We equip sailing clubs and rescue stations with launching gear. Their volunteers need a small radio-controlled, tracked electric beach tractor with a lifting tow ball, to move boat trailers over sand without a car.

1. Volume: 40 a year. Works cost aim: 7,000 euro each.
2. Lifting ball: 50 mm couplings to ISO 1103, with 150 kg on the ball. It must slip under a coupling whose ball centre is 500 mm above the ground and raise it to 570 mm.
3. It must also tow launching trolleys, whose 50 mm couplings sit about 300 mm up and carry 100 kg.
4. Pull: 1.4 kN at either coupling. Speed: at least 2 km/h.
5. Trailers weigh up to 1,500 kg, and ramps slope up to 4 degrees. On an emergency stop, or loss of radio or power, it must stop, hold and stay on its tracks.
6. Mean ground pressure with full nose weight: no more than 20 kPa.
7. It passes a 950 mm gate and rides on a tail lift that takes 1,100 mm of length and 200 kg.
8. It works in rain, blown sand and salt water 75 mm deep.
9. One charge: at least 400 m at full pull.
10. If it dies on the beach, one person must free it for towing without tools, with a trailer still on the lifting ball.
11. Emergency stop on the machine, and a second by radio.
12. A club changes a worn track itself, with hand tools.
13. The maker is a small sheet-metal and welding works with a lathe. There is no money for moulds or press tools, and its deburring drum takes nothing longer than half a metre.

**Design reasoning**

**What tips a small tug**

The hard case is not strength but rearing. A trailer pulls 1.4 kN on a ball about 450 mm up, so 0.63 kN m tries to lift the front off the sand. I calculate with a mass budget of 145 kg before ballast. Adding up the pieces, I estimate nearer 167 kg, still to be weighed. With the batteries at the end away from the trailer, I estimate the centre of mass 0.36 m ahead of the sprockets, which gives 145 × 9.81 × 0.36 = 512 N m. That is not enough alone, so the nose weight and ballast have to help.

The ball therefore sits within the tracks' length. The arm hinges at the far end of the hull and reaches back over the lid. With the arm low, the ball is 133 mm ahead of the sprocket axis and adds 1,470 × 0.133 = 196 N m. Without ballast the tractor then rears at 708 / 0.448 = 1.58 kN.

With the arm high that would fall to 831 / 0.641 = 1.30 kN. The board holds the pull to 0.9 of it, which would leave 1.17 kN there, and about 1.0 kN on the trolley ball. For 1.4 kN at both, ballast must add 1,400 / 0.9 × 0.448 − 512 = 185 N m. So a 10 mm mount is welded to the tub's end under the shelf, and four 20 mm steel plates are bolted to it. Together they weigh 26.4 kg, 0.756 m ahead of the sprockets, and add 196 N m. They leave room for the isolator's key and for a spanner on the tension bolts.

| Choice | Taken | Rejected | Why it loses |
|---|---|---|---|
| Place of the ball | 605 mm arm over the hull | 300 mm arm behind the end wall | The ball is 398 mm behind the sprockets: 1,470 × 0.398 = 585 N m leaves 123 of the 708 N m that machine and ballast hold, so it rears at 0.3 kN. Length is about 1.2 m |
| Track width | 180 mm | 150 mm | 343 kg on 2 × 0.15 × 0.506 m is 22.2 kPa |
| Final drive | chain from a raised gearbox | gearbox on the sprocket's axis | Its case reaches 60 mm below a shaft at 130 mm, through the floor at 90 mm |
| Lift | self-locking electric screw | hydraulic ram | Pump, tank and valves for one slow stroke, at more cost |
| Batteries | two lead, 12 V 35 Ah | lithium | Dearer, and the 21 kg serves as ballast; the tail lift allows it at the estimated 193 kg |

**The lift pushes almost under the ball**

The actuator stands on the floor and leans through a slot in the lid to a pin under the arm's nose. With the arm low, the pin is only 45 mm from the ball horizontally, so the 40 x 20 x 2 tubes see little bending. About the hinge, the weight makes 1,470 × 0.588 = 864 N m and the pull 1,400 × 0.141 = 198 N m. Over the actuator's 467 mm lever that is 2.3 kN, against 4 kN rated. Its 180 mm stroke takes the ball's centre from about 450 to 640 mm. The ball's seat is bent down 12 degrees, so the ball stands upright near mid lift.

The arm turns on plastic bushes over stainless sleeves, each clamped by an M20 bolt. Shims take up the widths of the two weldments. A second, forged ball is bolted to the end wall at 297 mm for trolleys. A 6 mm plate and two ribs stand behind it.

**Pull from two 600 W motors**

At 3,000 rpm each motor gives 1.91 N m. Through the 25:1 worm (0.82) and the 38/18 chain stage (0.97) that makes 80 N m. At the track's 105 mm pitch radius this is 760 N a track, 1.52 kN together, at 57 rpm or 2.2 km/h. Little is left for rolling in soft sand; a short peak of 160 N m at each sprocket must cover that. A peak doesn't last 400 m, so the motors, and with them the fuse and the belt's preload, must be sized anew once the drag in sand is measured; that drag also shortens the range.

The sprocket turns on a dead axle, so the gearbox shaft carries no track tension. The belt's preload and pull, 1.67 + 0.76 = 2.4 kN, act 84 mm outside the axle's shoulder. That gives 204 N m and 133 MPa at the 25 mm bearing seat, or 175 MPa at the peak, half the yield of S355. Fatigue at the sharp shoulder must be worked out. The gearbox slides 11 mm away from the sprocket on a jack screw to take up chain wear.

**Keeping a belt tight in sand, and getting it off**

In reverse the idler sees twice the pull, 1.52 kN. The spring is set 15 mm down at 111 N/mm, or 1.67 kN, so the belt stays taut at the rated pull. At the peak the idler would see 3.0 kN and give way, so the board must bar the peak in reverse. The track pulls 91 mm outboard of the slide, so the idler's block carries two long stainless bars in dry bushes 209 mm apart. It would lock only at a friction of about 209 / (2 × 91) = 1.1. A cover plate keeps sand off the bars.

The idler's hub splits in the middle. With its outer half off, the track's guide horns need not pass over a rim, and 18 mm of inward travel gives 36 mm of slack.

**A hull that drains**

The lid's slot must stay open for the actuator, so I drain the hull instead of sealing it. A gutter sheds rain ahead of the electrics, and a duckbill valve empties the floor. The floor's underside is at 86 mm, the gearboxes start at 113 mm and the electrics deck is at 215 mm. Switches sit in two gasketed pods under the shelf.

**What the works can make**

At 40 a year without moulds or press tools, nearly everything is laser cut, bent, welded or turned.

| Pieces | Material | Process |
|---|---|---|
| Floor 4 mm; walls, shelf, tub 3 mm; hull lugs | S235 | laser, brake, weld |
| Ballast mount 10 mm, ballast plates 20 mm | S235 | laser, drill |
| Lid, pods, stop box, gutter, guide plates | DC01 | laser, brake |
| Arm tubes | S235 | saw, weld |
| Nose plate, nose lugs, hinge eyes, hinge gussets | S355 | laser; nose plate bent |
| Idler dishes 4 mm, road dishes 3 mm | S355 | spinning over a mandrel, by an outside spinner |
| Wheel hubs, sprocket axles | S355 | turning |
| Idler and road axles | C45 | turning, zinc |
| Track sprocket, 20 mm | 450 HB wear plate | laser, drill |
| Slider | S235 | milling |
| Hinge sleeves, actuator pin | 316 | turning |
| Battery tray, clamp, electrics bridge | galvanised DX51D | laser, brake |
| Control box | PA12 | powder printing |

Cut edges that a hand meets are broken. The drum does the short pieces. Floor, side walls and lid are too long for it and get a 0.3 mm chamfer on the router.

Tracks, chains, gearmotors with brakes, actuator, balls, bearings, controller and switches are bought.

**Power, cables and stopping**

Traction current runs in 10 mm² cable through an 80 A fuse, isolator, stop switch and contactor. Pod cables go round the batteries, which lift straight out, and the arm has no cable. One contact of the stop switch breaks the traction lead and a second the control rail, so the brakes drop even if a trailer is pushing.

A load pin in the actuator's foot weighs the coupling. The board holds the pull to 0.9 of what would rear the machine, and halves the speed in the upper half of the lift.

The machine's stop switch sits in a box that stands 35 mm ahead of its pod. On the pod itself the knob would end 11 mm behind the shelf's edge, where fingers press it, not a palm. In the box it ends 21 mm ahead of the lid, and still 13 mm when pressed. The charging plug's handle hangs down, out of the hand's way.

The handset is bought as a set with the receiver. Its latching stop button cuts the transmitter, so the board sees a loss of radio and stops. It drives again only after the sticks have been let go.

Each brake's hand release is a turn-to-lock knob behind a hatch with two thumb screws, reached with lid and trailer in place.

**Assembly and service**

Weld and coat the hull, then fit pods, slides, road axles and gearmotors. Wheels follow, then tracks, batteries, the wired electrics bridge and the actuator. The lid goes down over the actuator's rod, then the arm goes on, the service hatches are closed and the ballast plates are bolted to their mount. A track is changed with the hull on blocks and the chain in place.

**Check against the brief**

1. Cost: not costed; parts and hours must be added up against 7,000 euro. Lead batteries, brushed motors, bought tracks and tool-free sheet work serve it.
2. Lifting ball: met, about 450 to 640 mm; 2.3 of 4 kN with full pull, and about 50 MPa in the arm's rails. Sideways pull in turns is still to be worked out.
3. Trolley ball: height met, 297 mm. Its mount under 100 kg is to be tested.
4. Pull: missed in soft sand and on ramps. By the estimated mass, rearing doesn't limit it on level ground, and on ramps the skids of point 5 must prevent it: with the ballast the board allows 0.9 × (831 + 196) / 0.641 = 1.44 kN with the arm high and loaded, and 0.9 × (512 + 196) / 0.448 = 1.42 kN on the trolley ball with the arm low. But the motors' 1.52 kN leaves only 0.12 kN for rolling, and on 4 degrees the machine's own weight takes 0.13 kN, so beyond a short peak the full pull waits for motors sized for sand. The board counts drag as pull, so its limit must first allow for the measured drag. Grip must be measured in dry sand, and the lugs chosen by it: 1.4 kN asks 0.42 of the weight on the tracks, or 0.49 at the trolley ball. The ballast is to be confirmed once the machine's mass and centre are measured. Speed: 2.2 km/h in the lower half of the lift, missed above it, where the 570 mm height lies.
5. Stopping on a ramp: missed in part. A heavy trailer with a light nose, or with the arm high, can tip the tractor in an emergency stop on 4 degrees. A tenth of the trailer's weight belongs on the ball, and in the upper half of the lift the board won't drive a load down more than 2 degrees. Low skids ahead of the idlers and behind the sprockets must keep it from going over, so that the board needn't halve the speed or refuse a ramp of 4 degrees; their reach has to be worked out within 1,100 mm of length. Holding 1,500 kg there is to be tested: the brakes give 1.0 kN before gear friction, and the slope asks 1.2 kN. Brakes of 2 N m instead of 1 must double that to 2.0 kN. They have to wait for the skids, since they nearly double the push on the ball in an emergency stop. The skids must suit that harder stop and the ballast, which sits 0.25 m ahead of the idlers: it takes 26.4 × 9.81 × 0.25 = 65 N m from the 145 × 9.81 × 0.146 = 208 N m with which the bare machine resists tipping forward.
6. Ground pressure: 18.5 of 20 kPa at 193 kg and 18.8 kPa at the tail lift's 200 kg. It is met if the finished machine weighs no more than that.
7. Size: met, 840 of 950 mm wide and 1,009 mm long. Mass: 167 kg estimated without the ballast and 193 kg with it, to be weighed. That leaves 7 kg for the skids and for bigger brakes and motors. It is thin on an estimate, so the front skids must serve as part of the ballast, in place of some of its plates, and the finished machine must be weighed against the 200 kg.
8. Water: the floor clears 75 mm by 11 mm on hard ground, but is 6 mm too low once the 17 mm lugs sink in. Its bolts need seals, which aren't in the model yet. Valve, seals and the open chains are to be tested in salt and sand.
9. Range: to be tested. I estimate a quarter of an hour at full pull, or 0.55 km, before drag in sand, cold and age are taken off.
10. Freeing by hand: met without tools; the towing force is to be tested.
11. Stops: met on the machine. The radio stop fails if the board hangs, so a watchdog that opens the control rail must be added. The machine's knob stands ahead of shelf, lid and plug, where a palm can strike it, and the handset has the second. The radio stop is meant to be the one at hand; its reach on the beach is to be tested.
12. Track change: met by the split idler and its 36 mm of slack.
13. Tooling: no moulds or press tools, but spinning 4 mm S355 is beyond a common lathe. The dishes must come from a spinner, or be welded from a web and a rolled rim.

The model that follows doesn't have the skids, the stronger brakes, motors sized for sand, the watchdog or the floor's seals yet. No club should get a machine before it has all five.

design.py (build123d, millimetres) builds the pieces and their assembly, and ends with product, the parts list, where each made piece names the folder of its shop programs. Its other words: bodies: what moves as one, the first standing still; joins: how the copies of a body hold; joints: a tree, each at 0 in the pose drawn; stops: copies that meet at the end of a range; loops: pins that close a linkage; couples: gears, screws, belts and cables; springs: their two ends; cables: drawn only; order: each copy with the way it comes from, and how far; show: about six seconds of the product at work; yearly: how many are made in a year; spec: the ratings, loads, sizes and flows of such a product; drives: what moves each axis; tools: tool points with their payload. Part 1 of 4:

FILE: design.py
"""Tracked electric beach tractor: radio-controlled tug with a lifting tow ball.

The ball end (-x) carries the swan neck and the sprockets, the hinge end (+x) the arm's pivot, the idlers and the switches.
Of each pair, copy 1 is on the right (-y) and copy 2 on the left (+y).
"""
import math

from build123d import *


SIDES = (-1, 1)
UP = (Align.CENTER, Align.CENTER, Align.MIN)
DOWN = (Align.CENTER, Align.CENTER, Align.MAX)
CLEAR = {4: 4.5, 6: 6.6, 8: 9, 10: 11, 16: 17.5}  # clearance holes, ISO 273
CLINCH = {4: (5.4, 0.9, 7.9, 2), 6: (8.7, 0.9, 11, 4), 8: (10.5, 1.4, 12.7, 5.5)}  # clinch nuts: hole, shank, outside, height
WELD_GAP = 0.4  # a cut hole over the bar that is welded into it
LEAD_IN = 0.8
EDGE_BREAK = 0.3  # milled onto the cut edges of floor, side walls and lid; the shorter pieces that a hand meets are tumbled. Neither is drawn


def sin(degrees):
    return math.sin(math.radians(degrees))


def cos(degrees):
    return math.cos(math.radians(degrees))


def tan(degrees):
    return math.tan(math.radians(degrees))


def ring_of(pcd, first, count=4):
    return [(pcd / 2 * cos(first + k * 360 / count), pcd / 2 * sin(first + k * 360 / count)) for k in range(count)]


# Hull
WALL = 3
FLOOR_Z, FLOOR_T = 86, 4
FLOOR_TOP = FLOOR_Z + FLOOR_T
HULL_HALF, HULL_TOP = 220, 326
INSIDE_HALF = HULL_HALF - WALL
BALL_END, HINGE_END = -397, 447
TUB_HALF, TUB_START, TUB_END = 147, 158, 412  # the narrow part that holds the batteries
SHELF_Z = 279
TUB_H = SHELF_Z - FLOOR_TOP
POD_START, POD_END, POD_Z = 232, 387, 166
POD_T, POD_SEAL = 2, 2  # its sheet, and the gap in which it squeezes its gasket
POD_RELIEFS, POD_RELIEF_H = ((POD_START, 260), (295, 365)), 1.5  # in the side wall's edge over the pod
HATCH_L, HATCH_H, HATCH_Z = 128, 80, 220  # from the tub into the pod, for a spanner on the switches' studs
LEDGE_R = 12
DRAIN_X, DRAIN_D = -240, 20  # under the lid's slot
TOW_PLATE_T, TOW_PLATE_W, TOW_PLATE_H = 6, 140, 70
END_FLANGE = 50  # the end wall's folded top carries the swan neck's pull to the side walls
LUG_T, FORK_GAP = 6, 28
GUSSET_Y, GUSSET_T = 110, 4  # inner support of the sprocket axle
RIVET_NUT_HOLE, RIVET_NUT_HEAD = 9, 1.5  # M6

# Service hatches beside the swan neck: they lead to the brake releases and the jack screws, with the lid on and the lift loaded
SERVICE_Y, SERVICE_Z, SERVICE_W, SERVICE_H = 142, 210, 110, 120
SERVICE_SCREW_STEP, SERVICE_TAPE_T = 80, 2  # the cover seats on its rivet nuts, and squeezes the tape by a quarter
SERVICE_SCREWS_Z = [SERVICE_Z + s * SERVICE_SCREW_STEP for s in SIDES]
SERVICE_COVER_X = BALL_END - RIVET_NUT_HEAD

# Lid
LID_TOP, LID_T, LID_R = 330, 2, 2
LID_HALF, LID_START, LID_END = 223.5, -400, 450
SKIRT, SKIRT_END = 20, 403
LID_SCREWS_X, LID_SCREW_Z = (-357, 335), 298
TAB_HALF, TAB_DROP, TAB_R = 29, 26, 10
SLOT_START, SLOT_STEP, SLOT_END, SLOT_HALF, SLOT_NECK = -243, -143, -118, 25, 17
GASKET_W, GASKET_T = 12, 3
GUTTER_T, GUTTER_W, GUTTER_FOOT, GUTTER_RUN, GUTTER_SLOPE = 1.5, 70, 16, 36, 45
POD_GASKET_H = SHELF_Z - POD_Z + (GASKET_W - POD_T) / 2

# Rubber track 180 x 60 x 29; depths count outward from the face that the wheels run on
TRACK_Y, TRACK_W, TRACK_PITCH, TRACK_LINKS, TRACK_T = 330, 180, 60, 29, 42
CARCASS, BAND_HALF = 25, 64
HORN_H, HORN_IN, HORN_OUT = 24, 13, 30
WINDOW_HALF = 11.5
LUG_LEVELS = [(15, 27, 25, 11, 89.5), (24, 18.5, 13, 12.5, 84.5), (33, 13.5, 7.5, 14, 77), (TRACK_T, 11, 5.5, 16, 68)]  # depth, half widths at its two ends, start, end
SPROCKET_TEETH, SPROCKET_ROOT, SPROCKET_TIP, SPROCKET_T = 11, 88, 101, 20
TOOTH_FOOT, TOOTH_CREST = 30, 18
SPROCKET_X, SPROCKET_Z = -299, TRACK_T + SPROCKET_ROOT
PITCH_R = SPROCKET_TEETH * TRACK_PITCH / 2 / math.pi
CORD = PITCH_R - SPROCKET_ROOT  # 17: the steel cords lie on the core bars, under 8 of rubber
ROAD_D, IDLER_D = 164, 218
ROAD_X, ROAD_Z = -4, TRACK_T + ROAD_D / 2
IDLER_X, IDLER_Z = 207, TRACK_T + IDLER_D / 2
DISH_R, DISH_W, WEB_HALF = 8, 29, 33
ROAD_DISH_T, IDLER_DISH_T = 3, 4  # the track's tension bends the idler's webs at every turn

# Axles and hubs
AXLE_D, AXLE_BAR, CENTRE_D = 25, 30, 4
AXLE_SEAT = 24.98  # the axles stand still, so the bearings slide on and off by hand
B6005, B6805 = (25, 47, 12, 32), (25, 37, 7, 28.8)  # bore, outside, width, over the inner ring
SEAT_PRESS = 0.02  # a hub's seat under its bearing, N7
CLIP_25, CLIP_12 = (23.9, 1.2, 1.3), (11.5, 1, 1.1)  # DIN 471: groove diameter, ring, groove width
CHAIN_Y = 250
SPROCKET_HUB_START, SPROCKET_HUB_END = 246, TRACK_Y + SPROCKET_T / 2
HUB_FLANGE_D, HUB_FLANGE_T, CHAIN_FLANGE_T, HUB_PILOT, HUB_WAIST = 94, 10, 13, 55, 52
HUB_TURN = 60  # where the first screw stands
HUB_BOLTS, HUB_PINS = ring_of(74, HUB_TURN), ring_of(68, HUB_TURN - 45)
CHAIN_BOLTS = ring_of(74, HUB_TURN - 45)
SPRING_PIN_D, SPRING_PIN_L = 8, 30
SPROCKET_AXLE_START, SPROCKET_AXLE_END = GUSSET_Y - 5, 343
IDLER_HUB_HALF, IDLER_HUB_D, IDLER_PILOT, IDLER_SEAT_DEPTH = 40, 63, 58, B6005[2] + 1
IDLER_JOINT, IDLER_SOCKET, IDLER_SPIGOT = 18, 53, 52.95  # the idler's two halves overlap so far each side of its middle
HUB_O_RING, HUB_O_RING_Z, HUB_GROOVE_D, HUB_SET_GROOVE_W = (49, 2), -12, 49.8, 7  # in that spigot: a seal, and the seat of an M6 set screw
ROAD_HUB_HALF, ROAD_HUB_D, ROAD_PILOT, ROAD_SEAT_DEPTH = 56, 50, 44, B6805[2] + 0.1
ROAD_TUBE_D, ROAD_TUBE_WALL, ROAD_TUBE_HALF = 38, 4, 230
ROAD_SEAT, ROAD_SEAT_L = 31, 75  # reamed into each end of that tube
O_RING, O_RING_Y, O_GROOVE_D, O_GROOVE_W = (27, 2), 203, 27.8, 2.7  # keeps the sea out of it
ROAD_AXLE_START, ROAD_AXLE_END, ROAD_SHANK, ROAD_BOLT_Y = 160, 402, ROAD_SEAT - 0.1, 190
ROAD_THREAD, ROAD_PITCH, SHIM_T = 20, 1.5, 2
SPACER_TUBE = (28, 25.6)  # between the road wheel's bearings
SET_GROOVE_D, SET_GROOVE_W = 26, 11  # where an M10 set screw holds the idler's axle

# Idler slide: the slider carries two long bars, which run dry in plastic bushes 209 apart. The track pulls 91 outboard of them,
# so the slide would lock only at a friction of 1.1
GUIDE_Y, GUIDE_STEP, GUIDE_D, GUIDE_SHAFT, GUIDE_BAR_START, GUIDE_BAR_L = 239, 33, 20, 19.98, 35, 260
GUIDE_BARS_Z = [IDLER_Z + s * GUIDE_STEP for s in SIDES]
GUIDE_BUSH = (20.1, 23, 16.5, 30)  # bore as pressed in, outside, length, flange
GUIDE_T, GUIDE_LUG_X, ABUTMENT_X, ABUTMENT_TOP, ROD_HOLE = 10, 53, 262, 160, 20
GUIDE_OUT, GUIDE_HALF, STRUT_D, STRUT_WALL = 256, 51, 21.3, 2
GUIDE_PLATE_T, GUIDE_PLATE_START, GUIDE_PLATE_END, GUIDE_PLATE_LOW, GUIDE_PLATE_TOP = 2, 22, 276, 96, 211
GUIDE_SCREWS_Z, GUIDE_SCREW_DEPTH = [IDLER_Z + s * 12 for s in SIDES], 12
GUIDE_SCREWS = [(x + GUIDE_T / 2, z) for x in (GUIDE_LUG_X, ABUTMENT_X) for z in GUIDE_SCREWS_Z]
SLIDER_L, SLIDER_W, SLIDER_HALF, SLIDER_LUG, SLIDER_R = 50, 32, 53, 28, 12
SLIDE_RANGE = [-18, 12]  # the idler has more way inward, to slacken the track, than outward; it stops 4 short of the road wheel
SAND_SLOT, SAND_SLOT_Y = (70, 30), (TUB_HALF + INSIDE_HALF) / 2  # in the floor under the slider's lug
IDLER_AXLE_START, IDLER_AXLE_END, IDLER_SHANK = GUIDE_Y - SLIDER_W / 2, 373, 29.95
SPRING_Y, SPRING_Z, SPRING_D, SPRING_WIRE, SPRING_TURNS, SPRING_L = 195, 120, 36, 7, 10, 110  # 111 N/mm, 1.7 kN as set: over twice a track's rated pull
SPRING_START = ABUTMENT_X + GUIDE_T
SLIDER_BOLT = (SPRING_Y - GUIDE_Y, SPRING_Z - IDLER_Z)

# Chain stage, 08B-1 to ISO 606
CHAIN_PITCH, CHAIN_ROLLER, CHAIN_LINKS, CHAIN_SLOPE = 12.7, 8.51, 52, 17
CHAIN_INNER, CHAIN_LINK_W, CHAIN_PLATE_T, CHAIN_PLATE_H, CHAIN_PIN, CHAIN_W = 7.75, 11.3, 1.55, 11.81, 4.45, 17
WHEEL_TEETH, PINION_TEETH, TOOTH_T = 38, 18, 7.2
PINION_HUB_D, PINION_L, PINION_SCREW_Z = 52, 28, 14
KEY_W, KEY_H, KEY_L, KEY_DEPTH = 8, 7, 25, 4  # DIN 6885


def chain_radius(teeth):
    return CHAIN_PITCH / 2 / sin(180 / teeth)


def chain_centres():
    """The distance between the two wheels at which the chain closes, and the lean of its runs."""
    centres = 150
    for _ in range(20):
        lean = math.degrees(math.asin((chain_radius(WHEEL_TEETH) - chain_radius(PINION_TEETH)) / centres))
        wrapped = WHEEL_TEETH * (0.5 + lean / 180) + PINION_TEETH * (0.5 - lean / 180)
        centres = (CHAIN_LINKS - wrapped) * CHAIN_PITCH / 2 / cos(lean)
    return centres, lean


CHAIN_CENTRES, CHAIN_LEAN = chain_centres()
CHAIN_RUN = CHAIN_CENTRES * cos(CHAIN_LEAN) / CHAIN_PITCH
CHAIN_PHASE = ((CHAIN_SLOPE + 90 - CHAIN_LEAN) * WHEEL_TEETH / 360) % 1
PINION_X, PINION_Z = SPROCKET_X + CHAIN_CENTRES * cos(CHAIN_SLOPE), SPROCKET_Z + CHAIN_CENTRES * sin(CHAIN_SLOPE)
PINION_TURN = CHAIN_SLOPE + 90 - CHAIN_LEAN - (CHAIN_PHASE - CHAIN_RUN) % 1 * 360 / PINION_TEETH - 180

# Gearmotor, worm gearbox size 50
WORM_OFFSET, WORM_RATIO, GEARBOX_HALF, GEARBOX_PILOT = 50, 25, 42.5, 70
GEARBOX_BOLTS = ring_of(85, 45)
MOTOR_D, MOTOR_START, MOTOR_END, BRAKE_D, BRAKE_L = 102, 80, 260, 56, 32
BRAKE_TURN, BRAKE_PLUG_D = 45, 12  # its lever leans toward the side wall
LEVER_Z, LEVER_R, LEVER_PIN, ANCHOR_T = MOTOR_END + 20, 62, 5, 3
RELEASE_X, RELEASE_Y, RELEASE_Z, RELEASE_LUG_T, RELEASE_LUG_H = -345, 172, 235, 4, 30  # the knob that pulls this lever through a Bowden cable
RELEASE_THREAD, RELEASE_L, RELEASE_STEM, RELEASE_STEM_L, RELEASE_STROKE = 10, 30, 6, 24, 11
MOTOR_STUD_X, MOTOR_STUD_Z = (205, 229), 74
SPACER_D, SPACER_T, SEAL_D, SEAL_W = 120, 20, 40, 7
SLACKEN, TAKE_UP = 2, 11  # the gearbox slides so far along x, for 3 % of wear in the chain
JACK_T, JACK_W, JACK_H, JACK_L, JACK_OUT, JACK_Y = 8, 22, 30, 35, 5, 205
GEARBOX_Y = INSIDE_HALF - SPACER_T - GEARBOX_HALF
JACK_X = PINION_X - SPACER_D / 2 - JACK_OUT - JACK_T
SHAFT_END = CHAIN_Y + TOOTH_T / 2 - GEARBOX_Y

# Arm, measured from its hinge with the rails level
HINGE_X, HINGE_Z, ARM_ANGLE = 422, 307, 8
RAIL_W, RAIL_H, RAIL_WALL, RAIL_R, RAIL_TOP = 40, 20, 2, 2.5, 47
RAIL_Z, RAIL_UNDER = RAIL_TOP - RAIL_H / 2, RAIL_TOP - RAIL_H
RAIL_Y, NOSE_Y, RAIL_END, KNEE_X, SPLAY, NOSE_TIP = 252, 40, 29, -107.5, 36.5, -533
NOSE_X = KNEE_X - (RAIL_Y - NOSE_Y) / tan(SPLAY)
DIAGONAL_L = (RAIL_Y - NOSE_Y) / sin(SPLAY)
LONG_CROSS_X, SHORT_CROSS_X = -80, -282
LONG_CROSS_HALF = RAIL_Y - RAIL_W / 2
SHORT_CROSS_HALF = NOSE_Y + (SHORT_CROSS_X - NOSE_X) * tan(SPLAY) - RAIL_W / 2 / cos(SPLAY)
CAP_T, GUSSET_TIP, GUSSET_FOOT = 3, -143, -25
NOSE_T, NOSE_HALF, NOSE_ROOT, NOSE_BEND_X, NOSE_DROP, NOSE_R = 8, 57, -388, -547, 12, 14
PLATFORM_L, PLATFORM_HALF, NOSE_WINDOW_X, NOSE_WINDOW_HALF = 82, 64, -487, 20
NOSE_HOLES = [(x, s * 42) for x in (-437, -492, -522) for s in SIDES]
EYE_R, EYE_T, BUSH_D, BUSH_L, BUSH_FLANGE, BUSH_FLANGE_T = 22, 15, 28, 21.5, 35, 1.5
EYE_Y = RAIL_Y - RAIL_W / 2
BOSS_START, BOSS_END, BOSS_D, BOSS_NECK, BOSS_PILOT = 190, 228, 36, 30, 7
HINGE_TUBE_D, HINGE_TUBE_WALL = 33.7, 2.6
SLEEVE_D, SLEEVE_BORE, SLEEVE_L = 24.85, 20.2, 28
HINGE_SHIM = (25.1, 35, 2)  # picked from 0 to 5 thick, to suit the widths of the two weldments

# Tow balls, 50 mm to ISO 1103
BALL_D, BALL_NECK, BALL_FLAT = 50, 28, 18
BALL_ALONG, BALL_RISE = 38, 44  # the bolts' heads stay clear of the 32 under the centre that the standard keeps free for the coupling
BALL_FLANGE_L, BALL_FLANGE_W, BALL_FLANGE_T = 74, 90, 5
BALL_SHANK = [(0, 0), (24, 0), (24, 3 - BALL_FLANGE_T), (30, -BALL_FLANGE_T), (0, -BALL_FLANGE_T)]  # riveted over in the flange
BALL_BOLTS = [(x, s * 33) for x in (-25, 0, 25) for s in SIDES]
SWAN_REACH, SWAN_RISE, SWAN_Z, SWAN_BOLT_Y, SWAN_FLANGE_T = 78, 72, 225, 45, 14  # two M16 at 90 mm

# Actuator
ROD_PIN_X, ROD_PIN_Z = -548, 36
FOOT_X, FOOT_Z = -335, 140
CLOSED_L, STROKE, ROD_D, PIN_D, PIN_HOLE = 331, 180, 25, 11.95, 12.2
PIN_GRIP = FORK_GAP + 2 * LUG_T + 0.4
LOAD_PIN_HEAD_L, KEEPER_R, KEEPER_TURN, KEEPER_T = 26, 36, 150, 4  # the foot's pin weighs the lift; its keeper holds it in, and in line with the rod
KEEPER_SCREW = (KEEPER_R * cos(KEEPER_TURN), KEEPER_R * sin(KEEPER_TURN))
ACTUATOR_MOTOR_Y, ACTUATOR_MOTOR_Z = 54, 72
MOTOR_NOSE = [(0, 0), (16, 0), (16, -5), (22, -5), (22, -15), (0, -15)]  # its spigot and pinion, in the gear case
ROD_PIN = (HINGE_X + ROD_PIN_X * cos(ARM_ANGLE) + ROD_PIN_Z * sin(ARM_ANGLE), 0, HINGE_Z - ROD_PIN_X * sin(ARM_ANGLE) + ROD_PIN_Z * cos(ARM_ANGLE))
PIN_TO_PIN = math.hypot(ROD_PIN[0] - FOOT_X, ROD_PIN[2] - FOOT_Z)
ACTUATOR_ANGLE = math.degrees(math.atan2(ROD_PIN[2] - FOOT_Z, ROD_PIN[0] - FOOT_X))

# Switch pods
SWITCH_Y = 183
STOP_Z, STOP_BUSH, STOP_TRAVEL = 238, 20, 8
STOP_OUT, STOP_ROOM = 35, (56, 58)  # its box brings the switch so far ahead of the pod that a palm strikes the knob clear of the lid
ISOLATOR_Z, ISOLATOR_NECK = 250, 22
GAUGE_Z, GAUGE_BODY = 198, 40
PLUG_GRIP = 0.1  # the plug's nose over its socket
SOCKET_FLANGE_T = 10
CHARGE_Z, CHARGE_W, CHARGE_H, CHARGE_SCREWS = 183, 46, 22, [(-20, 18), (20, 18)]
POD_SCREWS_X, POD_SCREW_Y = (252, 312), 203
GROMMET_X, GROMMET_Y, GROMMET_HOLE, GROMMET_BORE = 272, 169, 30, 24
TAB_D, TAB_L, TAB_STEP, TAB_DROP_Z = 4, 8, 6, 14  # the auxiliary contacts of stop and isolator
AERIAL_Z = 296

# Ballast on the tub's end, sketched in y and z: clear of the isolator's key tag as it swings, and of a spanner on the tension bolts
BALLAST_LOW, BALLAST_STEP, BALLAST_TOP, BALLAST_FOOT, BALLAST_HALF, BALLAST_R = 92, 160, 268, 140, 85, 8
BALLAST_MOUNT_T, BALLAST_T, BALLAST_PLATES = 10, 20, 4
BALLAST_END = TUB_END + BALLAST_MOUNT_T + BALLAST_PLATES * BALLAST_T
BALLAST_BOLTS = [(s * 60, z) for s in SIDES for z in (125, 235)]

# Batteries and electrics
BATTERY_L, BATTERY_W, BATTERY_H, BATTERY_X, BATTERY_Y = 195, 130, 165, 300, 73
POST_X, POST_Y, POST_H = 78, 42, 12
TRAY_T, TRAY_LIP, TRAY_PLAY = 1.5, 20, 2  # foam takes up this play, which the batteries' tolerance asks
CLAMP_T, CLAMP_L, CLAMP_W, CLAMP_LIP, CLAMP_BOLTS_X = 2, 150, 56, 16, (-55, 55)
BATTERY_Z = FLOOR_TOP + TRAY_T
BRIDGE_T, BRIDGE_START, BRIDGE_END, BRIDGE_HALF, BRIDGE_Z, BRIDGE_FOOT = 2, -130, 165, 98, 215, 26
BRIDGE_BOLTS = [(x, s * 80) for x in (BRIDGE_START - 15, BRIDGE_END + 15) for s in SIDES]
CONTROLLER_AT, CONTROLLER_HOLES = (-55, -52), [(a * 55, b * 35) for a in SIDES for b in SIDES]
CONTROLLER_STUDS = {"right": (-36, -24), "plus": (-6,), "minus": (8,), "left": (24, 36)}
CONTACTOR_AT, CONTACTOR_HOLES = (38, -52), [(0, s * 30) for s in SIDES]
FUSE_AT, FUSE_HOLES = (120, -52), [(0, s * 38) for s in SIDES]
FUSE_WAYS, FUSE_STUD_Y, FUSE_STUD_Z = {"lift": -30, "main": -10, "control": 10, "charge": 30}, 20, 38
RECEIVER_AT, RECEIVER_HOLES = (140, 58), [(0, s * 30) for s in SIDES]
BOX_AT, BOX_L, BOX_W, BOX_H, BOX_WALL, BOX_END_WALL, BOX_R = (-25, 45), 160, 106, 58, 3, 5, 7
BOX_HOLES = [(a * (BOX_L / 2 + 7), b * 44) for a in SIDES for b in SIDES]
COVER_HOLES = [(a * (BOX_L / 2 - BOX_R), b * (BOX_W / 2 - BOX_R)) for a in SIDES for b in SIDES]
COVER_T, SEAL_T, SEAL_SEAT, FOOT_T, TAPPING_DEPTH = 3, 3, 2, 4, 8.5
GLANDS_Y, GLANDS_Z, GLAND_NUT_T = (-27, -9, 9, 27), (30, 46, 30, 46), 3  # in two rows, 24 apart: room for a socket spanner
BOARD_L, BOARD_W, BOARD_T, BOARD_Z = 116, 94, 1.6, 10
BOARD_HOLES = [(a * 42, b * 42) for a in SIDES for b in SIDES]
BOARD_PLUG_X, WEIGHT_PLUG_X = 50, 34


def outline(points, plane=Plane.XY):
    """A closed sketch through corners (x, y), or (x, y, radius) where the corner is round."""
    with BuildSketch() as sketch:
        Polygon(*[p[:2] for p in points], align=None)
        for x, y, radius in (p for p in points if len(p) == 3):
            fillet(sketch.vertices().sort_by_distance((x, y, 0))[0], radius)
    face = sketch.face()
    return plane * (face if face.normal_at().Z > 0 else -face)


def folded(points, thickness, radius, plane):
    """The section of a bent sheet: points follow the middle of its thickness, radius is the inner one."""
    corners = [Vector(p) for p in points]
    ways = [(b - a).normalized() for a, b in zip(corners, corners[1:])]
    sides = []
    for side in SIDES:
        row = []
        for k, corner in enumerate(corners):
            before, after = ways[max(k - 1, 0)], ways[min(k, len(ways) - 1)]
            across = (before + after).rotate(Axis.Z, 90) / (1 + before.dot(after))
            turn = before.cross(after).Z * side
            spot = corner + across * side * thickness / 2
            row.append((spot.X, spot.Y) + ((radius + thickness * (turn < 0),) if abs(turn) > 1e-6 else ()))
        sides.append(row)
    return outline(sides[0] + sides[1][::-1], plane)


def half_section(points):
    """Half the section of a turned piece, through corners (diameter, z), or (diameter, z, chamfer)."""
    with BuildSketch() as sketch:
        Polygon(*[(p[0] / 2, p[1]) for p in points], align=None)
        for d, z, size in (p for p in points if len(p) == 3):
            chamfer(sketch.vertices().sort_by_distance((d / 2, z, 0))[0], size)
    return Plane.XZ * sketch.face()


def groove(d, floor, start, width):
    """The corners of a square groove in a shaft, for half_section."""
    return [(d, start), (floor, start), (floor, start + width), (d, start + width)]


def along_x(x, y=0, z=0):
    return Plane((x, y, z), x_dir=(0, 1, 0), z_dir=(1, 0, 0))


def along_y(y, x=0, z=0):
    """A plane to sketch on in x and z; it extrudes toward -y."""
    return Plane((x, y, z), x_dir=(1, 0, 0), z_dir=(0, -1, 0))


# ---------------------------------------------------------------- hull


def make_floor():
    with BuildPart() as floor:
        extrude(outline([(BALL_END, -HULL_HALF), (TUB_END, -HULL_HALF, LEDGE_R), (TUB_END, HULL_HALF, LEDGE_R), (BALL_END, HULL_HALF)]), FLOOR_T)
        with BuildSketch():
            with Locations([(IDLER_X, s * SAND_SLOT_Y) for s in SIDES]):
                SlotOverall(*SAND_SLOT)
        extrude(amount=FLOOR_T, mode=Mode.SUBTRACT)
        with Locations([(BATTERY_X + x, 0) for x in CLAMP_BOLTS_X]):
            Hole(CLEAR[8] / 2)
        with Locations(BRIDGE_BOLTS):
            Hole(4 / 2)  # tapped M4
        with Locations((DRAIN_X, 0)):
            Hole(DRAIN_D / 2)
    return floor.part


def make_side_wall():
    stops, notch_top = [IDLER_X + end + s * SLIDER_L / 2 for s, end in zip(SIDES, SLIDE_RANGE)], SPRING_Z + SLIDER_LUG / 2 + 8
    notch = [(stops[0], FLOOR_TOP), (stops[0], notch_top, 3), (stops[1], notch_top, 3), (stops[1], FLOOR_TOP)]  # its edges stop the slider
    take_up = (TAKE_UP - SLACKEN) / 2
    with BuildPart() as wall:
        extrude(outline([(BALL_END, FLOOR_TOP), *notch, (ABUTMENT_X, FLOOR_TOP), (ABUTMENT_X, ABUTMENT_TOP), (POD_START, ABUTMENT_TOP), (POD_START, SHELF_Z),
                         (HINGE_END, SHELF_Z), (HINGE_END, HULL_TOP), (BALL_END, HULL_TOP)]), WALL)
        with BuildSketch():
            for x, z, d in ((SPROCKET_X, SPROCKET_Z, AXLE_BAR), (ROAD_X, ROAD_Z, ROAD_TUBE_D), (HINGE_X, HINGE_Z, BOSS_NECK)):
                with Locations((x, z)):
                    Circle((d + WELD_GAP) / 2)
            with Locations((PINION_X + take_up, PINION_Z)):  # the gearbox slides in these to set the chain's slack; its spacer keeps them covered
                SlotCenterToCenter(SLACKEN + TAKE_UP, AXLE_D + 4)
                with Locations(GEARBOX_BOLTS):
                    SlotCenterToCenter(SLACKEN + TAKE_UP, CLEAR[8])
            with Locations([(x, LID_SCREW_Z) for x in LID_SCREWS_X]):
                Circle(RIVET_NUT_HOLE / 2)
            for start, end in POD_RELIEFS:
                with Locations((start, SHELF_Z)):
                    Rectangle(end - start, POD_RELIEF_H, align=Align.MIN)
        extrude(amount=WALL, mode=Mode.SUBTRACT)
    return wall.part


def make_jack_lug():
    """Its screw pushes the gearbox away from the sprocket, and holds it there against the chain."""
    inner, half = INSIDE_HALF - JACK_Y - JACK_W, JACK_H / 2
    with BuildPart() as lug:
        extrude(outline([(inner, -half, 6), (inner + JACK_W, -half), (inner + JACK_W, half), (inner, half, 6)]), JACK_T)
        Hole(8 / 2)  # tapped M8
    return lug.part


def make_end_wall():
    x, z = BALL_END + WALL / 2, HULL_TOP - WALL / 2
    with BuildPart() as wall:
        extrude(folded([(x, FLOOR_TOP), (x, z), (BALL_END + END_FLANGE, z)], WALL, WALL, along_y(INSIDE_HALF)), 2 * INSIDE_HALF)
        with Locations([along_x(x, s * SWAN_BOLT_Y, SWAN_Z) for s in SIDES]):
            Cylinder(CLEAR[16] / 2, WALL, mode=Mode.SUBTRACT)
        with BuildSketch(along_x(BALL_END)):  # the service hatches
            with Locations([(s * SERVICE_Y, SERVICE_Z) for s in SIDES]):
                RectangleRounded(SERVICE_W, SERVICE_H, 12)
            with Locations([(s * SERVICE_Y, z) for s in SIDES for z in SERVICE_SCREWS_Z]):
                Circle(RIVET_NUT_HOLE / 2)
        extrude(amount=WALL, mode=Mode.SUBTRACT)
    return wall.part


def make_service_cover():
    with BuildPart() as cover:
        with BuildSketch():
            RectangleRounded(SERVICE_W + 2 * GASKET_W + 4, 2 * SERVICE_SCREW_STEP + 22, 12)
        extrude(amount=WALL)
        with Locations([(0, s * SERVICE_SCREW_STEP) for s in SIDES]):
            Hole(CLEAR[6] / 2)
    return cover.part


def make_release_lug():
    wall, half = INSIDE_HALF - RELEASE_Y, RELEASE_LUG_H / 2
    with BuildPart() as lug:
        extrude(outline([(-half, -half, 10), (wall, -half), (wall, half), (-half, half, 10)]), RELEASE_LUG_T)
        Hole(CLEAR[RELEASE_THREAD] / 2)
    return lug.part


def make_tow_plate():
    with BuildPart() as plate:
        with BuildSketch():
            RectangleRounded(TOW_PLATE_W, TOW_PLATE_H, 15)
        extrude(amount=TOW_PLATE_T)
        with Locations([(s * SWAN_BOLT_Y, 0) for s in SIDES]):
            Hole(CLEAR[16] / 2)
    return plate.part


def make_clevis_lug():
    """Holds the actuator's foot, and runs up behind the swan neck as a rib from the floor to the end wall's flange."""
    back, foot, top, edge = BALL_END + WALL - FOOT_X, FLOOR_TOP - FOOT_Z, HULL_TOP - WALL - FOOT_Z, -18
    with BuildPart() as lug:
        extrude(outline([(back, foot), (35, foot), (10, 15, 16), (edge, 22, 8), (edge, top), (back + 5, top), (back, top - 5)]), LUG_T)
        with Locations((back, SWAN_Z - FOOT_Z)):
            Box(2 * TOW_PLATE_T, TOW_PLATE_H + WELD_GAP, 2 * LUG_T, mode=Mode.SUBTRACT)
        Hole(PIN_HOLE / 2)
        with Locations(KEEPER_SCREW):
            Hole(6 / 2)  # tapped M6
    return lug.part


def make_axle_gusset():
    back, foot = BALL_END + WALL - SPROCKET_X, FLOOR_TOP - SPROCKET_Z
    with BuildPart() as gusset:
        extrude(outline([(back, foot), (55, foot), (22, 27, 15), (-22, 27, 15), (back, 0)]), GUSSET_T)
        Hole((AXLE_BAR + WELD_GAP) / 2)
    return gusset.part


def make_left_tub_side():
    y, start = TUB_HALF - WALL / 2, TUB_START + WALL / 2
    with BuildPart() as side:
        extrude(folded([(TUB_END, y), (start, y), (start, INSIDE_HALF)], WALL, WALL, Plane.XY.offset(FLOOR_TOP)), TUB_H)
        with BuildSketch(along_y(TUB_HALF, (POD_START + POD_END) / 2, HATCH_Z)):
            RectangleRounded(HATCH_L, HATCH_H, 10)
        extrude(amount=WALL, mode=Mode.SUBTRACT)
    return side.part


def make_right_tub_side():
    return mirror(make_left_tub_side(), Plane.XZ)


def make_tub_end():
    with BuildPart() as end:
        Box(2 * (TUB_HALF - WALL), TUB_H, WALL, align=UP)
    return end.part


def ballast_shape():
    half = [(BALLAST_FOOT, BALLAST_LOW, BALLAST_R), (BALLAST_FOOT, BALLAST_STEP, BALLAST_R), (BALLAST_HALF, BALLAST_STEP, BALLAST_R), (BALLAST_HALF, BALLAST_TOP, BALLAST_R)]
    return outline(half + [(-y, z, r) for y, z, r in half[::-1]])


def make_ballast_mount():
    with BuildPart() as mount:
        extrude(ballast_shape(), BALLAST_MOUNT_T)
        with Locations(BALLAST_BOLTS):
            Hole(8 / 2)  # tapped M8
    return mount.part


def make_ballast_plate():
    with BuildPart() as plate:
        extrude(ballast_shape(), BALLAST_T)
        with Locations(BALLAST_BOLTS):
            Hole(CLEAR[8] / 2)
    return plate.part


def make_shelf():
    z, x = SHELF_Z + WALL / 2, HINGE_END - WALL / 2
    with BuildPart() as shelf:
        extrude(folded([(TUB_START, z), (x, z), (x, HULL_TOP)], WALL, WALL, along_y(INSIDE_HALF)), 2 * INSIDE_HALF)
        inner, end = TUB_HALF - WALL, TUB_END - WALL
        extrude(outline([(0, -inner), (end, -inner, WALL), (end, inner, WALL), (0, inner)], Plane.XY.offset(SHELF_Z)), WALL, mode=Mode.SUBTRACT)
        with Locations([(x, s * POD_SCREW_Y, z) for x in POD_SCREWS_X for s in SIDES]):
            Cylinder(CLEAR[6] / 2, WALL, mode=Mode.SUBTRACT)
        with Locations([(GROMMET_X, s * GROMMET_Y, z) for s in SIDES]):
            Cylinder(GROMMET_HOLE / 2, WALL, mode=Mode.SUBTRACT)
        with Locations(along_x(HINGE_END, 0, AERIAL_Z)):
            Cylinder(2.5, WALL, align=DOWN, mode=Mode.SUBTRACT)  # the aerial's lead
    return shelf.part


def make_sprocket_axle():
    shoulder, end = SPROCKET_HUB_START - SPROCKET_AXLE_START, SPROCKET_AXLE_END - SPROCKET_AXLE_START
    clip = SPROCKET_HUB_END - 1 - SPROCKET_AXLE_START
    with BuildPart() as axle:
        revolve(half_section([(0, 0), (AXLE_BAR, 0, LEAD_IN), (AXLE_BAR, shoulder, 0.5), (AXLE_SEAT, shoulder),
                              *groove(AXLE_SEAT, CLIP_25[0], clip, CLIP_25[2]), (AXLE_SEAT, end, LEAD_IN), (0, end)]))
        revolve(half_section([(0, end), (8.5, end), (8.5, end - 12), (0, end - 12 - 4.25 / tan(59))]), mode=Mode.SUBTRACT)  # takes a puller's tip
    return axle.part


def make_road_axle_tube():
    with BuildPart() as tube:
        with BuildSketch():
            Circle(ROAD_TUBE_D / 2)
            Circle(ROAD_TUBE_D / 2 - ROAD_TUBE_WALL, mode=Mode.SUBTRACT)
        extrude(amount=ROAD_TUBE_HALF, both=True)
        for s in SIDES:
            end, floor = s * ROAD_TUBE_HALF, s * (ROAD_TUBE_HALF - ROAD_SEAT_L)
            revolve(half_section([(0, end), (ROAD_SEAT + 2 * LEAD_IN, end), (ROAD_SEAT, end - s * LEAD_IN), (ROAD_SEAT, floor), (0, floor - s * ROAD_SEAT / 2 / tan(59))]), mode=Mode.SUBTRACT)
        with Locations([along_x(0, 0, s * ROAD_BOLT_Y) for s in SIDES]):
            Cylinder(CLEAR[8] / 2, 2 * ROAD_TUBE_D, mode=Mode.SUBTRACT)
    return tube.part


def make_guide_strut():
    """Keeps the two guide lugs from denting the side walls."""
    with BuildPart() as tube:
        with BuildSketch():
            Circle(STRUT_D / 2)
            Circle(STRUT_D / 2 - STRUT_WALL, mode=Mode.SUBTRACT)
        extrude(amount=INSIDE_HALF, both=True)
    return tube.part


def make_hinge_tube():
    with BuildPart() as tube:
        with BuildSketch():
            Circle(HINGE_TUBE_D / 2)
            Circle(HINGE_TUBE_D / 2 - HINGE_TUBE_WALL, mode=Mode.SUBTRACT)
        extrude(amount=BOSS_START + BOSS_PILOT, both=True)
    return tube.part


def make_hinge_boss():
    pilot, collar, end = HINGE_TUBE_D - 2 * HINGE_TUBE_WALL - WELD_GAP, INSIDE_HALF - BOSS_START, BOSS_END - BOSS_START
    with BuildPart() as boss:
        revolve(half_section([(20, 0), (pilot, 0, LEAD_IN), (pilot, BOSS_PILOT), (BOSS_D, BOSS_PILOT, 0.5), (BOSS_D, collar, 0.5), (BOSS_NECK, collar), (BOSS_NECK, end, 0.5), (20, end)]))  # tapped M20
    return boss.part


def make_lid():
    bend = LID_R + LID_T
    z, y, low = LID_TOP - LID_T / 2, LID_HALF - LID_T / 2, LID_TOP - SKIRT
    start, end = LID_START + LID_T / 2, LID_END - LID_T / 2
    ball_tab, hinge_tab = LID_SCREWS_X
    skirt = [(LID_START, LID_TOP - bend), (LID_START, low, 2)]
    for x in (ball_tab, hinge_tab):
        skirt += [(x - TAB_HALF, low, 3), (x, low - TAB_DROP, TAB_R), (x + TAB_HALF, low, 3)]
    skirt += [(SKIRT_END, low, 3), (SKIRT_END, LID_TOP - bend)]
    slot = [(SLOT_START, SLOT_HALF, 3), (SLOT_STEP - 5, SLOT_HALF, 3), (SLOT_STEP + 3, SLOT_NECK, 3), (SLOT_END, SLOT_NECK, 3)]
    with BuildPart() as lid:
        extrude(folded([(start, low), (start, z), (end, z), (end, low)], LID_T, LID_R, along_y(LID_HALF - bend)), 2 * (LID_HALF - bend))
        extrude(folded([(-y, low + 5), (-y, z), (y, z), (y, low + 5)], LID_T, LID_R, along_x(LID_START + bend)), SKIRT_END - LID_START - bend)
        for face in (LID_HALF, LID_T - LID_HALF):
            extrude(outline(skirt, along_y(face)), LID_T)
        with Locations([along_y(0, x, LID_SCREW_Z) for x in LID_SCREWS_X]):
            Cylinder(CLEAR[6] / 2, 2 * LID_HALF, mode=Mode.SUBTRACT)
        extrude(outline(slot + [(x, -y, r) for x, y, r in slot[::-1]], Plane.XY.offset(LID_TOP)), -LID_T, mode=Mode.SUBTRACT)
    return lid.part


def make_slot_gutter():
    """Under the end of the lid's slot: it sheds what falls in ahead of the electrics, toward the drain."""
    z, knee = LID_TOP - LID_T - GUTTER_T / 2, SLOT_END + 4
    with BuildPart() as gutter:
        extrude(folded([(knee + GUTTER_FOOT, z), (knee, z), (knee - GUTTER_RUN * cos(GUTTER_SLOPE), z - GUTTER_RUN * sin(GUTTER_SLOPE))], GUTTER_T, GUTTER_T, along_y(GUTTER_W / 2)), GUTTER_W)
    return gutter.part


def tape_frame(length, width, thickness=GASKET_T):
    with BuildPart() as gasket:
        with BuildSketch():
            RectangleRounded(length, width, 1)
            RectangleRounded(length - 2 * GASKET_W, width - 2 * GASKET_W, 1, mode=Mode.SUBTRACT)
        extrude(amount=thickness)
    return gasket.part


def make_lid_gasket():
    return tape_frame(HINGE_END - BALL_END - 2, 2 * HULL_HALF - 2)


def make_pod_gasket():
    return tape_frame(POD_END - POD_START + GASKET_W - POD_T, POD_GASKET_H)


def make_service_gasket():
    return tape_frame(SERVICE_W + 2 * GASKET_W + 1, SERVICE_H + 2 * GASKET_W + 1, SERVICE_TAPE_T)


def make_drain_valve():
    """A rubber beak: water in the hull opens it, the sea presses it shut. The floor's top lies on z = 0."""
    neck = -FLOOR_T - 2
    with BuildPart() as valve:
        revolve(half_section([(15, 1.5), (26, 1.5, 1), (26, 0), (DRAIN_D, 0), (DRAIN_D, -FLOOR_T), (23, -FLOOR_T), (DRAIN_D - 1, neck), (15, neck)]))
        with BuildSketch(Plane.XY.offset(neck)):
            Circle((DRAIN_D - 1) / 2)
        extrude(amount=-14)
        extrude([outline([(s * 10, neck), (s * 1.5, neck - 12), (s * 1.5, neck - 14), (s * 10, neck - 14)], along_y(DRAIN_D / 2)) for s in SIDES], DRAIN_D, mode=Mode.SUBTRACT)
        extrude(outline([(-5, neck), (5, neck), (0, neck - 11)], along_y(5.5)), 11, mode=Mode.SUBTRACT)
    return valve.part


def pod_shell():
    """The left pod without its switches' holes: a pan whose rim presses into a gasket on the tub. Its corners are welded shut, which is not drawn"""
    bend, y, rim, gap = 2 * POD_T, HULL_HALF - POD_T / 2, TUB_HALF + POD_SEAL, 0.2
    start, top = POD_START + 0.5, SHELF_Z
    with BuildPart() as pod:
        extrude(folded([(rim, top - POD_T / 2), (y, top - POD_T / 2), (y, POD_Z + POD_T / 2), (rim, POD_Z + POD_T / 2)], POD_T, POD_T, along_x(start + bend)), POD_END - start - 2 * bend)
        extrude(folded([(start + POD_T / 2, rim), (start + POD_T / 2, y), (POD_END - POD_T / 2, y), (POD_END - POD_T / 2, rim)], POD_T, POD_T, Plane.XY.offset(POD_Z + bend)), top - POD_Z - 2 * bend)
        for x in (start, POD_END - POD_T):  # the ends reach out to the corners, and so do top and bottom
            extrude(outline([(rim, POD_Z + POD_T), (HULL_HALF - bend, POD_Z + POD_T), (HULL_HALF - bend, top - POD_T), (rim, top - POD_T)], along_x(x)), POD_T)
        for z in (POD_Z, top - POD_T):
            extrude(outline([(start + POD_T + gap, rim), (POD_END - POD_T - gap, rim), (POD_END - POD_T - gap, HULL_HALF - bend), (start + POD_T + gap, HULL_HALF - bend)], Plane.XY.offset(z)), POD_T)
        with Locations([(x, POD_SCREW_Y, top) for x in POD_SCREWS_X]):
            Cylinder(CLINCH[6][0] / 2, POD_T, align=DOWN, mode=Mode.SUBTRACT)
        with Locations((GROMMET_X, GROMMET_Y, top)):
            Cylinder(GROMMET_HOLE / 2, POD_T, align=DOWN, mode=Mode.SUBTRACT)
    return pod.part


def make_left_pod():
    shell = pod_shell()
    with BuildPart() as pod:
        add(shell)
        with BuildSketch(along_x(POD_END, SWITCH_Y)):
            with Locations((0, STOP_Z)):
                RectangleRounded(*STOP_ROOM, POD_T)  # the switch goes through here into its box
            with Locations((0, CHARGE_Z)):
                RectangleRounded(CHARGE_W + 0.6, CHARGE_H + 0.6, 2)
                with Locations(CHARGE_SCREWS):
                    Circle(CLEAR[4] / 2)
        extrude(amount=-POD_T, mode=Mode.SUBTRACT)
    return pod.part


def make_stop_box():
    """A pan folded back from its face, which lies on z = 0. Its corners are welded shut, which is not drawn"""
    def block(grow, top):
        with BuildPart() as form:
            with Locations((0, 0, top)):
                Box(STOP_ROOM[0] + 2 * grow, STOP_ROOM[1] + 2 * grow, STOP_OUT, align=DOWN)
            fillet(form.edges().group_by(Axis.Z)[-1], POD_T + grow)
        return form.part

    shell, room = block(POD_T, 0), block(0, -POD_T)
    with BuildPart() as box:
        add(shell)
        add(room, mode=Mode.SUBTRACT)
        Cylinder(STOP_BUSH / 2 + 0.2, POD_T, align=DOWN, mode=Mode.SUBTRACT)
    return box.part


def make_right_pod():
    shell = mirror(pod_shell(), Plane.XZ)
    with BuildPart() as pod:
        add(shell)
        with BuildSketch(along_x(POD_END, -SWITCH_Y)):
            for z, d in ((ISOLATOR_Z, ISOLATOR_NECK), (GAUGE_Z, GAUGE_BODY)):
                with Locations((0, z)):
                    Circle(d / 2 + 0.2)
        extrude(amount=-POD_T, mode=Mode.SUBTRACT)
    return pod.part


# ---------------------------------------------------------------- running gear


def track_place(run, depth=0.0):
    """A frame on the track, run mm along its cords from the sprocket's lowest point: x runs along, z points outward."""
    idler_r = IDLER_D / 2 + CORD
    span, lean = IDLER_X - SPROCKET_X, 2 * math.degrees(math.atan2(IDLER_Z - SPROCKET_Z, IDLER_X - SPROCKET_X))
    sprocket_arc, idler_arc = PITCH_R * math.radians(180 - lean), idler_r * math.radians(180 + lean)
    stretch = (TRACK_LINKS * TRACK_PITCH - sprocket_arc - idler_arc) / (2 * span)
    run %= TRACK_LINKS * TRACK_PITCH
    top_end = sprocket_arc + span * stretch
    if run < sprocket_arc:
        x, z, r, angle, on = SPROCKET_X, SPROCKET_Z, SPROCKET_ROOT, 180 + math.degrees(run / PITCH_R), 0
    elif run < top_end:
        x, z, r, angle, on = SPROCKET_X, SPROCKET_Z, SPROCKET_ROOT, -lean, (run - sprocket_arc) / stretch
    elif run < top_end + idler_arc:
        x, z, r, angle, on = IDLER_X, IDLER_Z, IDLER_D / 2, math.degrees((run - top_end) / idler_r) - lean, 0
    else:
        x, z, r, angle, on = IDLER_X, IDLER_Z, IDLER_D / 2, 180, (run - top_end - idler_arc) / stretch
    return Location((x, 0, z), (0, angle, 0)) * Location((on, 0, r + depth))


def track_lug():
    """A bar whose hollow flanks blend into the belt, with sipes across its crown and ribs down its outer end."""
    def level(depth, wide, narrow, start, end):
        half = [(wide, start), (wide, start + 14), (narrow, start + 34), (narrow, end)]
        return outline(half + [(-x, y) for x, y in half[::-1]], Plane.XY.offset(depth))

    (low, *_, foot), (_, wide, _, start, end) = LUG_LEVELS[1], LUG_LEVELS[-1]
    with BuildPart() as lug:
        loft([level(*sizes) for sizes in LUG_LEVELS])
        extrude([outline([(y - 1, TRACK_T), (y, TRACK_T - 1.2), (y + 1, TRACK_T)], along_x(-wide - 2)) for y in range(start + 10, end - 5, 10)], 2 * wide + 4, mode=Mode.SUBTRACT)
        for x in (-3, 1.5):
            extrude(outline([(foot + 1, low), (end - 1.5, TRACK_T), (foot + 1, TRACK_T)], along_x(x)), 1.5, mode=Mode.SUBTRACT)
    return lug.part


def track_horn():
    with BuildPart() as horn:
        loft([outline([(-w, HORN_IN + a), (w, HORN_IN + a), (w, HORN_OUT - b), (-w, HORN_OUT - b)], Plane.XY.offset(z))
              for z, w, a, b in ((-HORN_H, 6, 3, 6), (-6, 10, 1, 2), (3, 15, 0, 0))], ruled=True)
    return horn.part


def track_rib():
    with BuildPart() as rib:
        extrude(outline([(BAND_HALF + 2, 6.5), (TRACK_W / 2 - 1, 9.5), (TRACK_W / 2 - 1, 13), (BAND_HALF + 2, 13)], Plane.YZ), 1, both=True)
    return rib.part


def make_track():
    edge, span = TRACK_W / 2, IDLER_X - SPROCKET_X
    lean = 2 * math.degrees(math.atan2(IDLER_Z - SPROCKET_Z, span))
    half = [(BAND_HALF, 0), (BAND_HALF + 4, 8), (edge, 11), (edge, 19), (40, CARCASS)]
    section = half + [(-y, d) for y, d in half[::-1]]
    runs = [k * TRACK_PITCH for k in range(TRACK_LINKS)]
    lug, horn, rib = track_lug(), track_horn(), track_rib()

    def cross_section(x, z, r, angle):
        return outline(section, Plane(Location((x, 0, z), (0, angle, 0)) * Location((0, 0, r)) * Plane.YZ.location))

    def window(run):
        ends = [(track_place(run + way * half, depth).position) for way, half, depth in ((-1, 21, -2), (-1, 16, 7), (-1, 11, CARCASS + 5), (1, 11, CARCASS + 5), (1, 16, 7), (1, 21, -2), (0, 0, -8))]
        return outline([(p.X, p.Z) for p in ends], along_y(WINDOW_HALF))

    with BuildPart() as track:
        revolve(cross_section(SPROCKET_X, SPROCKET_Z, SPROCKET_ROOT, 180), Axis((SPROCKET_X, 0, SPROCKET_Z), (0, 1, 0)), 180 - lean)
        extrude(cross_section(SPROCKET_X, SPROCKET_Z, SPROCKET_ROOT, -lean), span, dir=(cos(lean), 0, sin(lean)))
        revolve(cross_section(IDLER_X, IDLER_Z, IDLER_D / 2, -lean), Axis((IDLER_X, 0, IDLER_Z), (0, 1, 0)), 180 + lean)
        extrude(cross_section(IDLER_X, IDLER_Z, IDLER_D / 2, 180), span, dir=(-1, 0, 0))
        add([track_place(run) * Rot(0, 0, 180) * lug for run in runs] + [track_place(run + TRACK_PITCH / 2) * lug for run in runs])
        add([track_place(run) * Rot(0, 0, turn) * form for run in runs for turn in (0, 180) for form in (horn, rib)])
        extrude([window(run + TRACK_PITCH / 2) for run in runs], 2 * WINDOW_HALF, mode=Mode.SUBTRACT)  # the sprocket's teeth go in here
    return track.part


def make_track_sprocket():
    """The core bars seat on the round floors between the teeth; one of these points down."""
    foot = math.sqrt(SPROCKET_ROOT**2 - (TOOTH_FOOT / 2) ** 2)
    tooth = outline([(0, -TOOTH_FOOT / 2), (foot - 1, -TOOTH_FOOT / 2), (SPROCKET_TIP, -TOOTH_CREST / 2, 5), (SPROCKET_TIP, TOOTH_CREST / 2, 5), (foot - 1, TOOTH_FOOT / 2), (0, TOOTH_FOOT / 2)])
    with BuildPart() as sprocket:
        with BuildSketch() as plate:
            Circle(SPROCKET_ROOT)
            with PolarLocations(0, SPROCKET_TEETH, 180 / SPROCKET_TEETH - 90):
                add(tooth)
            fillet(plate.vertices().filter_by(lambda v: abs(math.hypot(v.X, v.Y) - SPROCKET_ROOT) < 0.01 and abs(v.Y) > 0.01), 4)
            Circle(HUB_PILOT / 2 + 0.2, mode=Mode.SUBTRACT)
        extrude(amount=SPROCKET_T)
        with Locations(HUB_BOLTS):
            Hole(10 / 2)  # tapped M10
        with Locations(HUB_PINS):
            Hole(SPRING_PIN_D / 2)
    return sprocket.part

def make_sprocket_hub():
    length, wheel_face, sprocket_face = SPROCKET_HUB_END - SPROCKET_HUB_START, CHAIN_Y + TOOTH_T / 2 - SPROCKET_HUB_START, TRACK_Y - SPROCKET_T / 2 - SPROCKET_HUB_START
    seat, width = B6005[1] - SEAT_PRESS, B6005[2]
    with BuildPart() as hub:
        revolve(half_section([
            (seat, 0, 0.5), (HUB_PILOT, 0, 0.5), (HUB_PILOT, wheel_face), (HUB_FLANGE_D, wheel_face, LEAD_IN),
            *groove(HUB_FLANGE_D, HUB_WAIST, wheel_face + CHAIN_FLANGE_T, sprocket_face - wheel_face - CHAIN_FLANGE_T - HUB_FLANGE_T),
            (HUB_FLANGE_D, sprocket_face, LEAD_IN), (HUB_PILOT, sprocket_face), (HUB_PILOT, length, 0.5), (seat, length, 0.5),
            (seat, length - 1 - width), (B6005[1] - 5, length - 1 - width), (B6005[1] - 5, width), (seat, width)]))
        with Locations(HUB_BOLTS):
            Hole(CLEAR[10] / 2)  # for the sprocket's screws, and for their key in the other flange
        with Locations([(x, y, wheel_face) for x, y in CHAIN_BOLTS]):
            Cylinder(10 / 2, CHAIN_FLANGE_T, align=UP, mode=Mode.SUBTRACT)  # tapped M10
        with Locations([(x, y, sprocket_face) for x, y in HUB_PINS]):
            Cylinder(SPRING_PIN_D / 2, HUB_FLANGE_T, align=DOWN, mode=Mode.SUBTRACT)
    return hub.part


def dish(d, pilot, thickness):
    """A spun wheel half: a flat web and a rim that points outward."""
    r = (d - thickness) / 2
    with BuildPart() as wheel:
        revolve(folded([((pilot + WELD_GAP) / 2, thickness / 2), (r, thickness / 2), (r, DISH_W)], thickness, DISH_R, Plane.XZ))
    return wheel.part


def make_idler_dish():
    """Its fillet weld runs behind the web, on the hub's full diameter"""
    return dish(IDLER_D, IDLER_PILOT, IDLER_DISH_T)


def make_road_dish():
    return dish(ROAD_D, ROAD_PILOT, ROAD_DISH_T)


def hub_end(half, d, pilot, ring, seat_depth):
    """The corners of a wheel hub's upper end: the dish's shoulder and pilot, and the bearing's seat."""
    seat = ring - SEAT_PRESS
    return [(d, WEB_HALF, 0.5), (pilot, WEB_HALF), (pilot, half, 0.5), (seat, half, 0.5), (seat, half - seat_depth), (ring - 4, half - seat_depth)]


def lower_end(corners):
    return [(p[0], -p[1], *p[2:]) for p in corners[::-1]]


IDLER_HUB_END = hub_end(IDLER_HUB_HALF, IDLER_HUB_D, IDLER_PILOT, B6005[1], IDLER_SEAT_DEPTH)


def make_idler_hub():
    """The idler's inner half, which stays on its axle when the track is changed."""
    bore = IDLER_HUB_END[-1][0]
    with BuildPart() as hub:
        revolve(half_section([
            *lower_end(IDLER_HUB_END), (IDLER_HUB_D, -IDLER_JOINT, 0.5), (IDLER_SPIGOT, -IDLER_JOINT), *groove(IDLER_SPIGOT, HUB_GROOVE_D, HUB_O_RING_Z - O_GROOVE_W / 2, O_GROOVE_W),
            *groove(IDLER_SPIGOT, HUB_GROOVE_D, -HUB_SET_GROOVE_W / 2, HUB_SET_GROOVE_W), (IDLER_SPIGOT, IDLER_JOINT, 1), (bore, IDLER_JOINT, 0.5)]))
    return hub.part


def make_outer_idler_hub():
    """It pulls off with its dish and bearing, so that the track's horns need not pass over the idler's rim."""
    bore, floor = IDLER_HUB_END[-1][0], IDLER_JOINT + 1
    with BuildPart() as hub:
        revolve(half_section([*IDLER_HUB_END, (bore, floor), (IDLER_SOCKET, floor), (IDLER_SOCKET, -IDLER_JOINT, 1), (IDLER_HUB_D, -IDLER_JOINT, 0.5)]))
        with Locations(along_x(0)):
            Cylinder(6 / 2, IDLER_HUB_D, align=UP, mode=Mode.SUBTRACT)  # tapped M6
    return hub.part


def make_road_hub():
    end = hub_end(ROAD_HUB_HALF, ROAD_HUB_D, ROAD_PILOT, B6805[1], ROAD_SEAT_DEPTH)
    with BuildPart() as hub:
        revolve(half_section(end + lower_end(end)))
    return hub.part


def make_bearing_spacer():
    half = ROAD_HUB_HALF - B6805[2]
    with BuildPart() as spacer:
        revolve(half_section([(SPACER_TUBE[1], -half), (SPACER_TUBE[0], -half), (SPACER_TUBE[0], half), (SPACER_TUBE[1], half)]))
    return spacer.part


def make_road_axle():
    shoulder, end = TRACK_Y - ROAD_HUB_HALF - ROAD_AXLE_START, ROAD_AXLE_END - ROAD_AXLE_START
    seat_end = shoulder + 2 * ROAD_HUB_HALF - 1
    with BuildPart() as axle:
        revolve(half_section([
            (0, CENTRE_D / 2), (CENTRE_D, 0), (ROAD_SHANK, 0, LEAD_IN), *groove(ROAD_SHANK, O_GROOVE_D, O_RING_Y - O_GROOVE_W / 2 - ROAD_AXLE_START, O_GROOVE_W),
            (ROAD_SHANK, shoulder, 1.2), (AXLE_SEAT, shoulder), (AXLE_SEAT, seat_end, 0.5), (ROAD_THREAD - 2.3, seat_end), (ROAD_THREAD - 2.3, seat_end + 3),
            (ROAD_THREAD, seat_end + 3), (ROAD_THREAD, end, 1.2), (CENTRE_D, end), (0, end - CENTRE_D / 2)]))  # M20 x 1.5
        with Locations(along_x(0, 0, ROAD_BOLT_Y - ROAD_AXLE_START)):
            Cylinder(CLEAR[8] / 2, 2 * ROAD_SHANK, mode=Mode.SUBTRACT)  # for the cross bolt
    return axle.part


def make_idler_axle():
    shoulder, end = TRACK_Y - IDLER_HUB_HALF + 1 - IDLER_AXLE_START, IDLER_AXLE_END - IDLER_AXLE_START
    clip = TRACK_Y + IDLER_HUB_HALF - 1 - IDLER_AXLE_START
    with BuildPart() as axle:
        revolve(half_section([
            (0, CENTRE_D / 2), (CENTRE_D, 0), (IDLER_SHANK, 0, LEAD_IN), *groove(IDLER_SHANK, SET_GROOVE_D, (SLIDER_W - SET_GROOVE_W) / 2, SET_GROOVE_W),
            (IDLER_SHANK, shoulder, 0.5), (AXLE_SEAT, shoulder), *groove(AXLE_SEAT, CLIP_25[0], clip, CLIP_25[2]), (AXLE_SEAT, end, LEAD_IN), (CENTRE_D, end), (0, end - CENTRE_D / 2)]))
    return axle.part
